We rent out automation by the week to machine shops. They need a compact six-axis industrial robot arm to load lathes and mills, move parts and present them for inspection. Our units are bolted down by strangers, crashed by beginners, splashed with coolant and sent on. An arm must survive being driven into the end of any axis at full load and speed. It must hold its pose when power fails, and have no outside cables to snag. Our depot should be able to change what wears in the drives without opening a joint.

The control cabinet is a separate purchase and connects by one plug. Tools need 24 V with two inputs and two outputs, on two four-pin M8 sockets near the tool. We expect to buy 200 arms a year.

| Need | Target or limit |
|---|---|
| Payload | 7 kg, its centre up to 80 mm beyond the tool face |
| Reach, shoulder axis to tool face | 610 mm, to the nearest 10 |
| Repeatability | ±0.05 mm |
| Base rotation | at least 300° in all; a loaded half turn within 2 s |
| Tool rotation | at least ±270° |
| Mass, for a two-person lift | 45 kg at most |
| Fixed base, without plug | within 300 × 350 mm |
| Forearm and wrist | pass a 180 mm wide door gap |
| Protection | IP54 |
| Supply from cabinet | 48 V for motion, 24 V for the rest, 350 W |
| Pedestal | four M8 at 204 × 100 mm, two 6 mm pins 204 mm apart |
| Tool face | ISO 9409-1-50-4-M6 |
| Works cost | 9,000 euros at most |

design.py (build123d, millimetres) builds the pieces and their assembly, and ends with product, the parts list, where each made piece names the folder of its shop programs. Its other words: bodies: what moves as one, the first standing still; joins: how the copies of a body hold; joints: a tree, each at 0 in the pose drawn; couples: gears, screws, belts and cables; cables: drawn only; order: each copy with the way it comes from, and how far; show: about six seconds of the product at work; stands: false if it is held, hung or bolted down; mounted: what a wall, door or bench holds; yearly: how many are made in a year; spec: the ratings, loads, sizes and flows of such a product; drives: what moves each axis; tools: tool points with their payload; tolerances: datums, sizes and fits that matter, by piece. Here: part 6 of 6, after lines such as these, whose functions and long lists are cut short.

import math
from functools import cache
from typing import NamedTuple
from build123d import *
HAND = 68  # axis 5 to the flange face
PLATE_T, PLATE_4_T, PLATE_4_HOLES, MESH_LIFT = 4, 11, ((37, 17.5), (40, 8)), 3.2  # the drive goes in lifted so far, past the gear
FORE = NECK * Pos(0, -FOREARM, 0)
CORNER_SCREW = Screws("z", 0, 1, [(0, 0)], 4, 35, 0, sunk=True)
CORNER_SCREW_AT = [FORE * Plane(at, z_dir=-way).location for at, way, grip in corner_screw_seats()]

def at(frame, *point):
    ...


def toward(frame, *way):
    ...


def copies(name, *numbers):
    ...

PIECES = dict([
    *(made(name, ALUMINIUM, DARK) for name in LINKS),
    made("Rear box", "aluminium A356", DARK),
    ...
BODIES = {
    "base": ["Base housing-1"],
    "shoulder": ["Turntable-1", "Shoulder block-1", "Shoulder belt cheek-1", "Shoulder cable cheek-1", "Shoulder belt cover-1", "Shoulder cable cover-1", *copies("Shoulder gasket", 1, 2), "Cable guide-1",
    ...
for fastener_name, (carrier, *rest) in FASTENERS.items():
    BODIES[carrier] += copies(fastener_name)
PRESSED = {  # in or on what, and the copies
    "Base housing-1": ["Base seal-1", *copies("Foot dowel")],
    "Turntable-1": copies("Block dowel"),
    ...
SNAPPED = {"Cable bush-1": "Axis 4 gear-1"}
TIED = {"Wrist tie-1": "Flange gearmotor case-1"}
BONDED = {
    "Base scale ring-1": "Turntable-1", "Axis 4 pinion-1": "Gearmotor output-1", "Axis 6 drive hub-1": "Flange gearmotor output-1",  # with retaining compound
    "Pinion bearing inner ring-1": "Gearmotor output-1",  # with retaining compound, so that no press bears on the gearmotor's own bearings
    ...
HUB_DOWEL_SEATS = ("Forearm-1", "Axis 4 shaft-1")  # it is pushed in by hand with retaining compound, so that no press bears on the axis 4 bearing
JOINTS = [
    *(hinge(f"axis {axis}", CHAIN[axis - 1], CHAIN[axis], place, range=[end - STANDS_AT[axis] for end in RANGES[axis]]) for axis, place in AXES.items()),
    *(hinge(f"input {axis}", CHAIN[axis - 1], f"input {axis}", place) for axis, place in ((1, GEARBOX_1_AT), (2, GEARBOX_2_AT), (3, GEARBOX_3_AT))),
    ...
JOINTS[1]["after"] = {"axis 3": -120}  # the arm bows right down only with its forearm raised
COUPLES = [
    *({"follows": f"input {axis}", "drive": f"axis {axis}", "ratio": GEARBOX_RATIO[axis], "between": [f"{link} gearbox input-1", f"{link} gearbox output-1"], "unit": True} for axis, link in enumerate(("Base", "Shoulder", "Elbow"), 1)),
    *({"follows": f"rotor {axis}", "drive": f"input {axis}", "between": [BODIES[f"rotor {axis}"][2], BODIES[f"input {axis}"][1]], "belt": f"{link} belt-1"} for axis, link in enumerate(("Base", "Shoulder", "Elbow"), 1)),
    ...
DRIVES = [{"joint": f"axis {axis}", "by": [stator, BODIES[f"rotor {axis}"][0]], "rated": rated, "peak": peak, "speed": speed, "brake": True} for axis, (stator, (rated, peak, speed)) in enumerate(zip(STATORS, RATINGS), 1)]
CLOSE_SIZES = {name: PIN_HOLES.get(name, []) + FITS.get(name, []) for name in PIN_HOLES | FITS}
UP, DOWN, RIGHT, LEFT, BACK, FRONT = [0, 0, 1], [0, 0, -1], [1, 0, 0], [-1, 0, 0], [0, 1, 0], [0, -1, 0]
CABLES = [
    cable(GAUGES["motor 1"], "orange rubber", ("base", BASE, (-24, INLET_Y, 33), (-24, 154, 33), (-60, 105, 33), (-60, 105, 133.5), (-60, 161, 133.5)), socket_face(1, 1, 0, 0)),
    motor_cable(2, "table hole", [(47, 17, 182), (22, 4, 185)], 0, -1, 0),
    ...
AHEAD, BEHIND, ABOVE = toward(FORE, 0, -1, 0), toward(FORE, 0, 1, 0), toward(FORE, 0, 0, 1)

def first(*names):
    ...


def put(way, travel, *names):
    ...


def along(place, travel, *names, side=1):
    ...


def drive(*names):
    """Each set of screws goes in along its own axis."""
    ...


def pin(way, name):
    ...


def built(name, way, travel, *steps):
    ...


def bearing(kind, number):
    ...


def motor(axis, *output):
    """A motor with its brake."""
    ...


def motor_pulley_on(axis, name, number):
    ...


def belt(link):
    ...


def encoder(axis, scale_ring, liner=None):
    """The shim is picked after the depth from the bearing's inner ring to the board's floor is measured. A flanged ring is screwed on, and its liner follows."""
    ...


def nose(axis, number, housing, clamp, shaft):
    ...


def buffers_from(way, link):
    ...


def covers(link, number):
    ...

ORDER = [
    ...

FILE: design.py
    *encoder(2, "Flanged scale ring-1", "Arm liner-1"), *encoder(3, "Flanged scale ring-2", "Arm liner-2"),
    put(LEFT, 25, *copies("Input pulley", 2, 3)), put(LEFT, 15, *copies("End washer", 2, 3)), *drive("Input 2 screw", "Input 3 screw"), belt("Shoulder"), belt("Elbow"),
    pin(AHEAD, "Elbow nose dowel"),
    *built("axis 4", AHEAD, 140,
           *nose(4, 1, "Elbow nose-1", ["Bearing clamp ring-1"], "Axis 4 shaft-1"), pin(BEHIND, "Gear dowel"), put(BEHIND, 20, "Gear spacer-1"), put(BEHIND, 20, "Axis 4 gear-1"), *drive("Gear screw"),
           put(BEHIND, 60, "Cable bush-1"),
           {"group": "drive 4", "steps": [*motor(4, "Gearmotor output-1"), put(AHEAD, 25, "Axis 4 motor plate-1"), *drive("Motor 4 screw"), put(AHEAD, 20, "Axis 4 pinion-1"),
                                          *built("outrigger", AHEAD, 15, first("Pinion bracket-1"), put(BEHIND, 15, *bearing("Pinion", 1))), *drive("Pinion bracket screw")]},
           {"put": ["@drive 4"], "path": [[MESH_LIFT * k for k in ABOVE], [25 * k for k in BEHIND]]}, *drive("Plate 4 screw")),
    *drive("Elbow nose screw"), put(BEHIND, 15, "Elbow cap-1"), *drive("Elbow cap screw"), put(ABOVE, 15, "Elbow lid gasket-1"), put(ABOVE, 15, "Elbow lid-1"), *drive("Elbow lid screw"),

    *built("forearm", AHEAD, 35,
           first("Forearm-1"), put(BEHIND, 15, "Forearm stop slider-1"), buffers_from(BEHIND, "Forearm"), put(LEFT, 20, "Axis 5 motor plate-1"), *drive("Plate 5 screw"),
           *built("drive 5", RIGHT, 150, *motor(5, "Keyed gearmotor output-1")), *drive("Motor 5 screw"), *motor_pulley_on(5, "Wrist motor pulley-1", 4),
           *built("wrist", AHEAD, 130,
                  first("Wrist housing-1"), buffers_from(LEFT, "Wrist"), pin(AHEAD, "Wrist nose dowel"),
                  *built("axis 6", AHEAD, 115,
                         *nose(6, 2, "Wrist nose-1", ["Post ring shim-1", "Motor post ring-1"], "Tool flange-1"), pin(BEHIND, "Flange dowel"), put(BEHIND, 35, "Axis 6 drive hub-1"), *drive("Flange screw"),
                         *built("drive 6", BEHIND, 30, *motor(6, "Flange gearmotor output-1"), put(AHEAD, 25, "Axis 6 motor plate-1"), *drive("Motor 6 screw")), *drive("Plate 6 screw")),
                  *drive("Wrist nose screw"), put(BEHIND, 15, "Wrist rear lid gasket-1"), put(BEHIND, 15, "Wrist rear lid-1"), *drive("Wrist rear lid screw"),
                  {"put": ["Wrist tie-1"], "in_place": "tied"}, put(ABOVE, 15, "Wrist lid gasket-1"),
                  *built("wrist lid", ABOVE, 20, first("Wrist lid-1"), put(ABOVE, 15, *copies("Tool socket", 1, 2)), put(toward(FORE, 0, 0, -1), 15, "Tool board-1"), *drive("Tool board screw")), *drive("Wrist lid screw")),
           put(RIGHT, 35, "Wrist trunnion-1"), put(LEFT, 35, "Drive trunnion-1"), *drive("Wrist trunnion screw", "Drive trunnion screw"), put(RIGHT, 25, *bearing("Ball", 3)),
           put(LEFT, 25, "Wrist bearing shim-1"), put(LEFT, 25, *bearing("Ball", 4)),
           put(LEFT, 30, "Wrist stop pin-1"), *encoder(5, "Flanged scale ring-3", "Wrist liner-1"), pin(LEFT, "Wrist pulley dowel"), put(LEFT, 20, "Wrist pulley-1"), *drive("Wrist pulley screw"), belt("Wrist")),
    *drive("Upper hub screw"), {"put": copies("Lower hub screw"), "path": [[-38 * k for k in ABOVE], [250 * k for k in AHEAD]]},
    *(along(place, CORNER_SCREW.length + 5, name) for place, name in zip(CORNER_SCREW_AT, copies("Corner screw"))),
    put(ABOVE, 35, "Hub dowel-1"),  # its hole is reamed through forearm and hub together, now that their screws are tight
    *covers("Shoulder", 1), *covers("Upper arm", 2), *covers("Forearm", 3),
]


def pose(seconds, *angles):
    return {"move": {f"axis {axis}": angle for axis, angle in enumerate(angles, 1)}, "seconds": seconds}


product = {
    "name": "Compact six-axis industrial robot arm",
    "yearly": 200,
    "pieces": PIECES,
    "bodies": BODIES,
    "joins": [[copy, host, "press"] for host, pressed in PRESSED.items() for copy in pressed]
    + [[copy, host, word] for word, pairs in (("snap", SNAPPED), ("tie", TIED), ("glue", BONDED)) for copy, host in pairs.items()]
    + [["Hub dowel-1", host, "glue"] for host in HUB_DOWEL_SEATS],
    "joints": JOINTS,
    "couples": COUPLES,
    "drives": DRIVES,
    "tools": [{"on": "Tool flange-1", "at": at(FORE, 0, -HAND, 0), "payload_kg": 7}],
    "cables": CABLES,
    "tolerances": {name: {"general": "ISO 2768-mK", "features": features} for name, features in CLOSE_SIZES.items()} | {"together": [["Forearm", "Axis 4 shaft"]]},
    "order": ORDER,
    "show": [
        pose(1.2, -90, 40, -30, 0, 68, 0), pose(0.7, -90, 62, -20, 0, 36, 90), pose(0.7, -90, 35, -40, 0, 60, 90), pose(1.6, 90, 30, -35, 90, -60, -120),
        pose(0.8, 90, 62, -20, 0, 36, -210), pose(1.2, 0, 0, 0, 0, 0, 0),
    ],
    "stands": False,
    "mounted": ["Foot plate-1"],
    # Metal joint faces take flange sealant and through threads are sealed by their thread lock; neither is drawn, nor are the broken edges
    "spec": {"grams": 38000, "volts": 48, "watts": 350, "ip": 54, "mates": [["Tool flange-1", "PCD 50"]]},
}
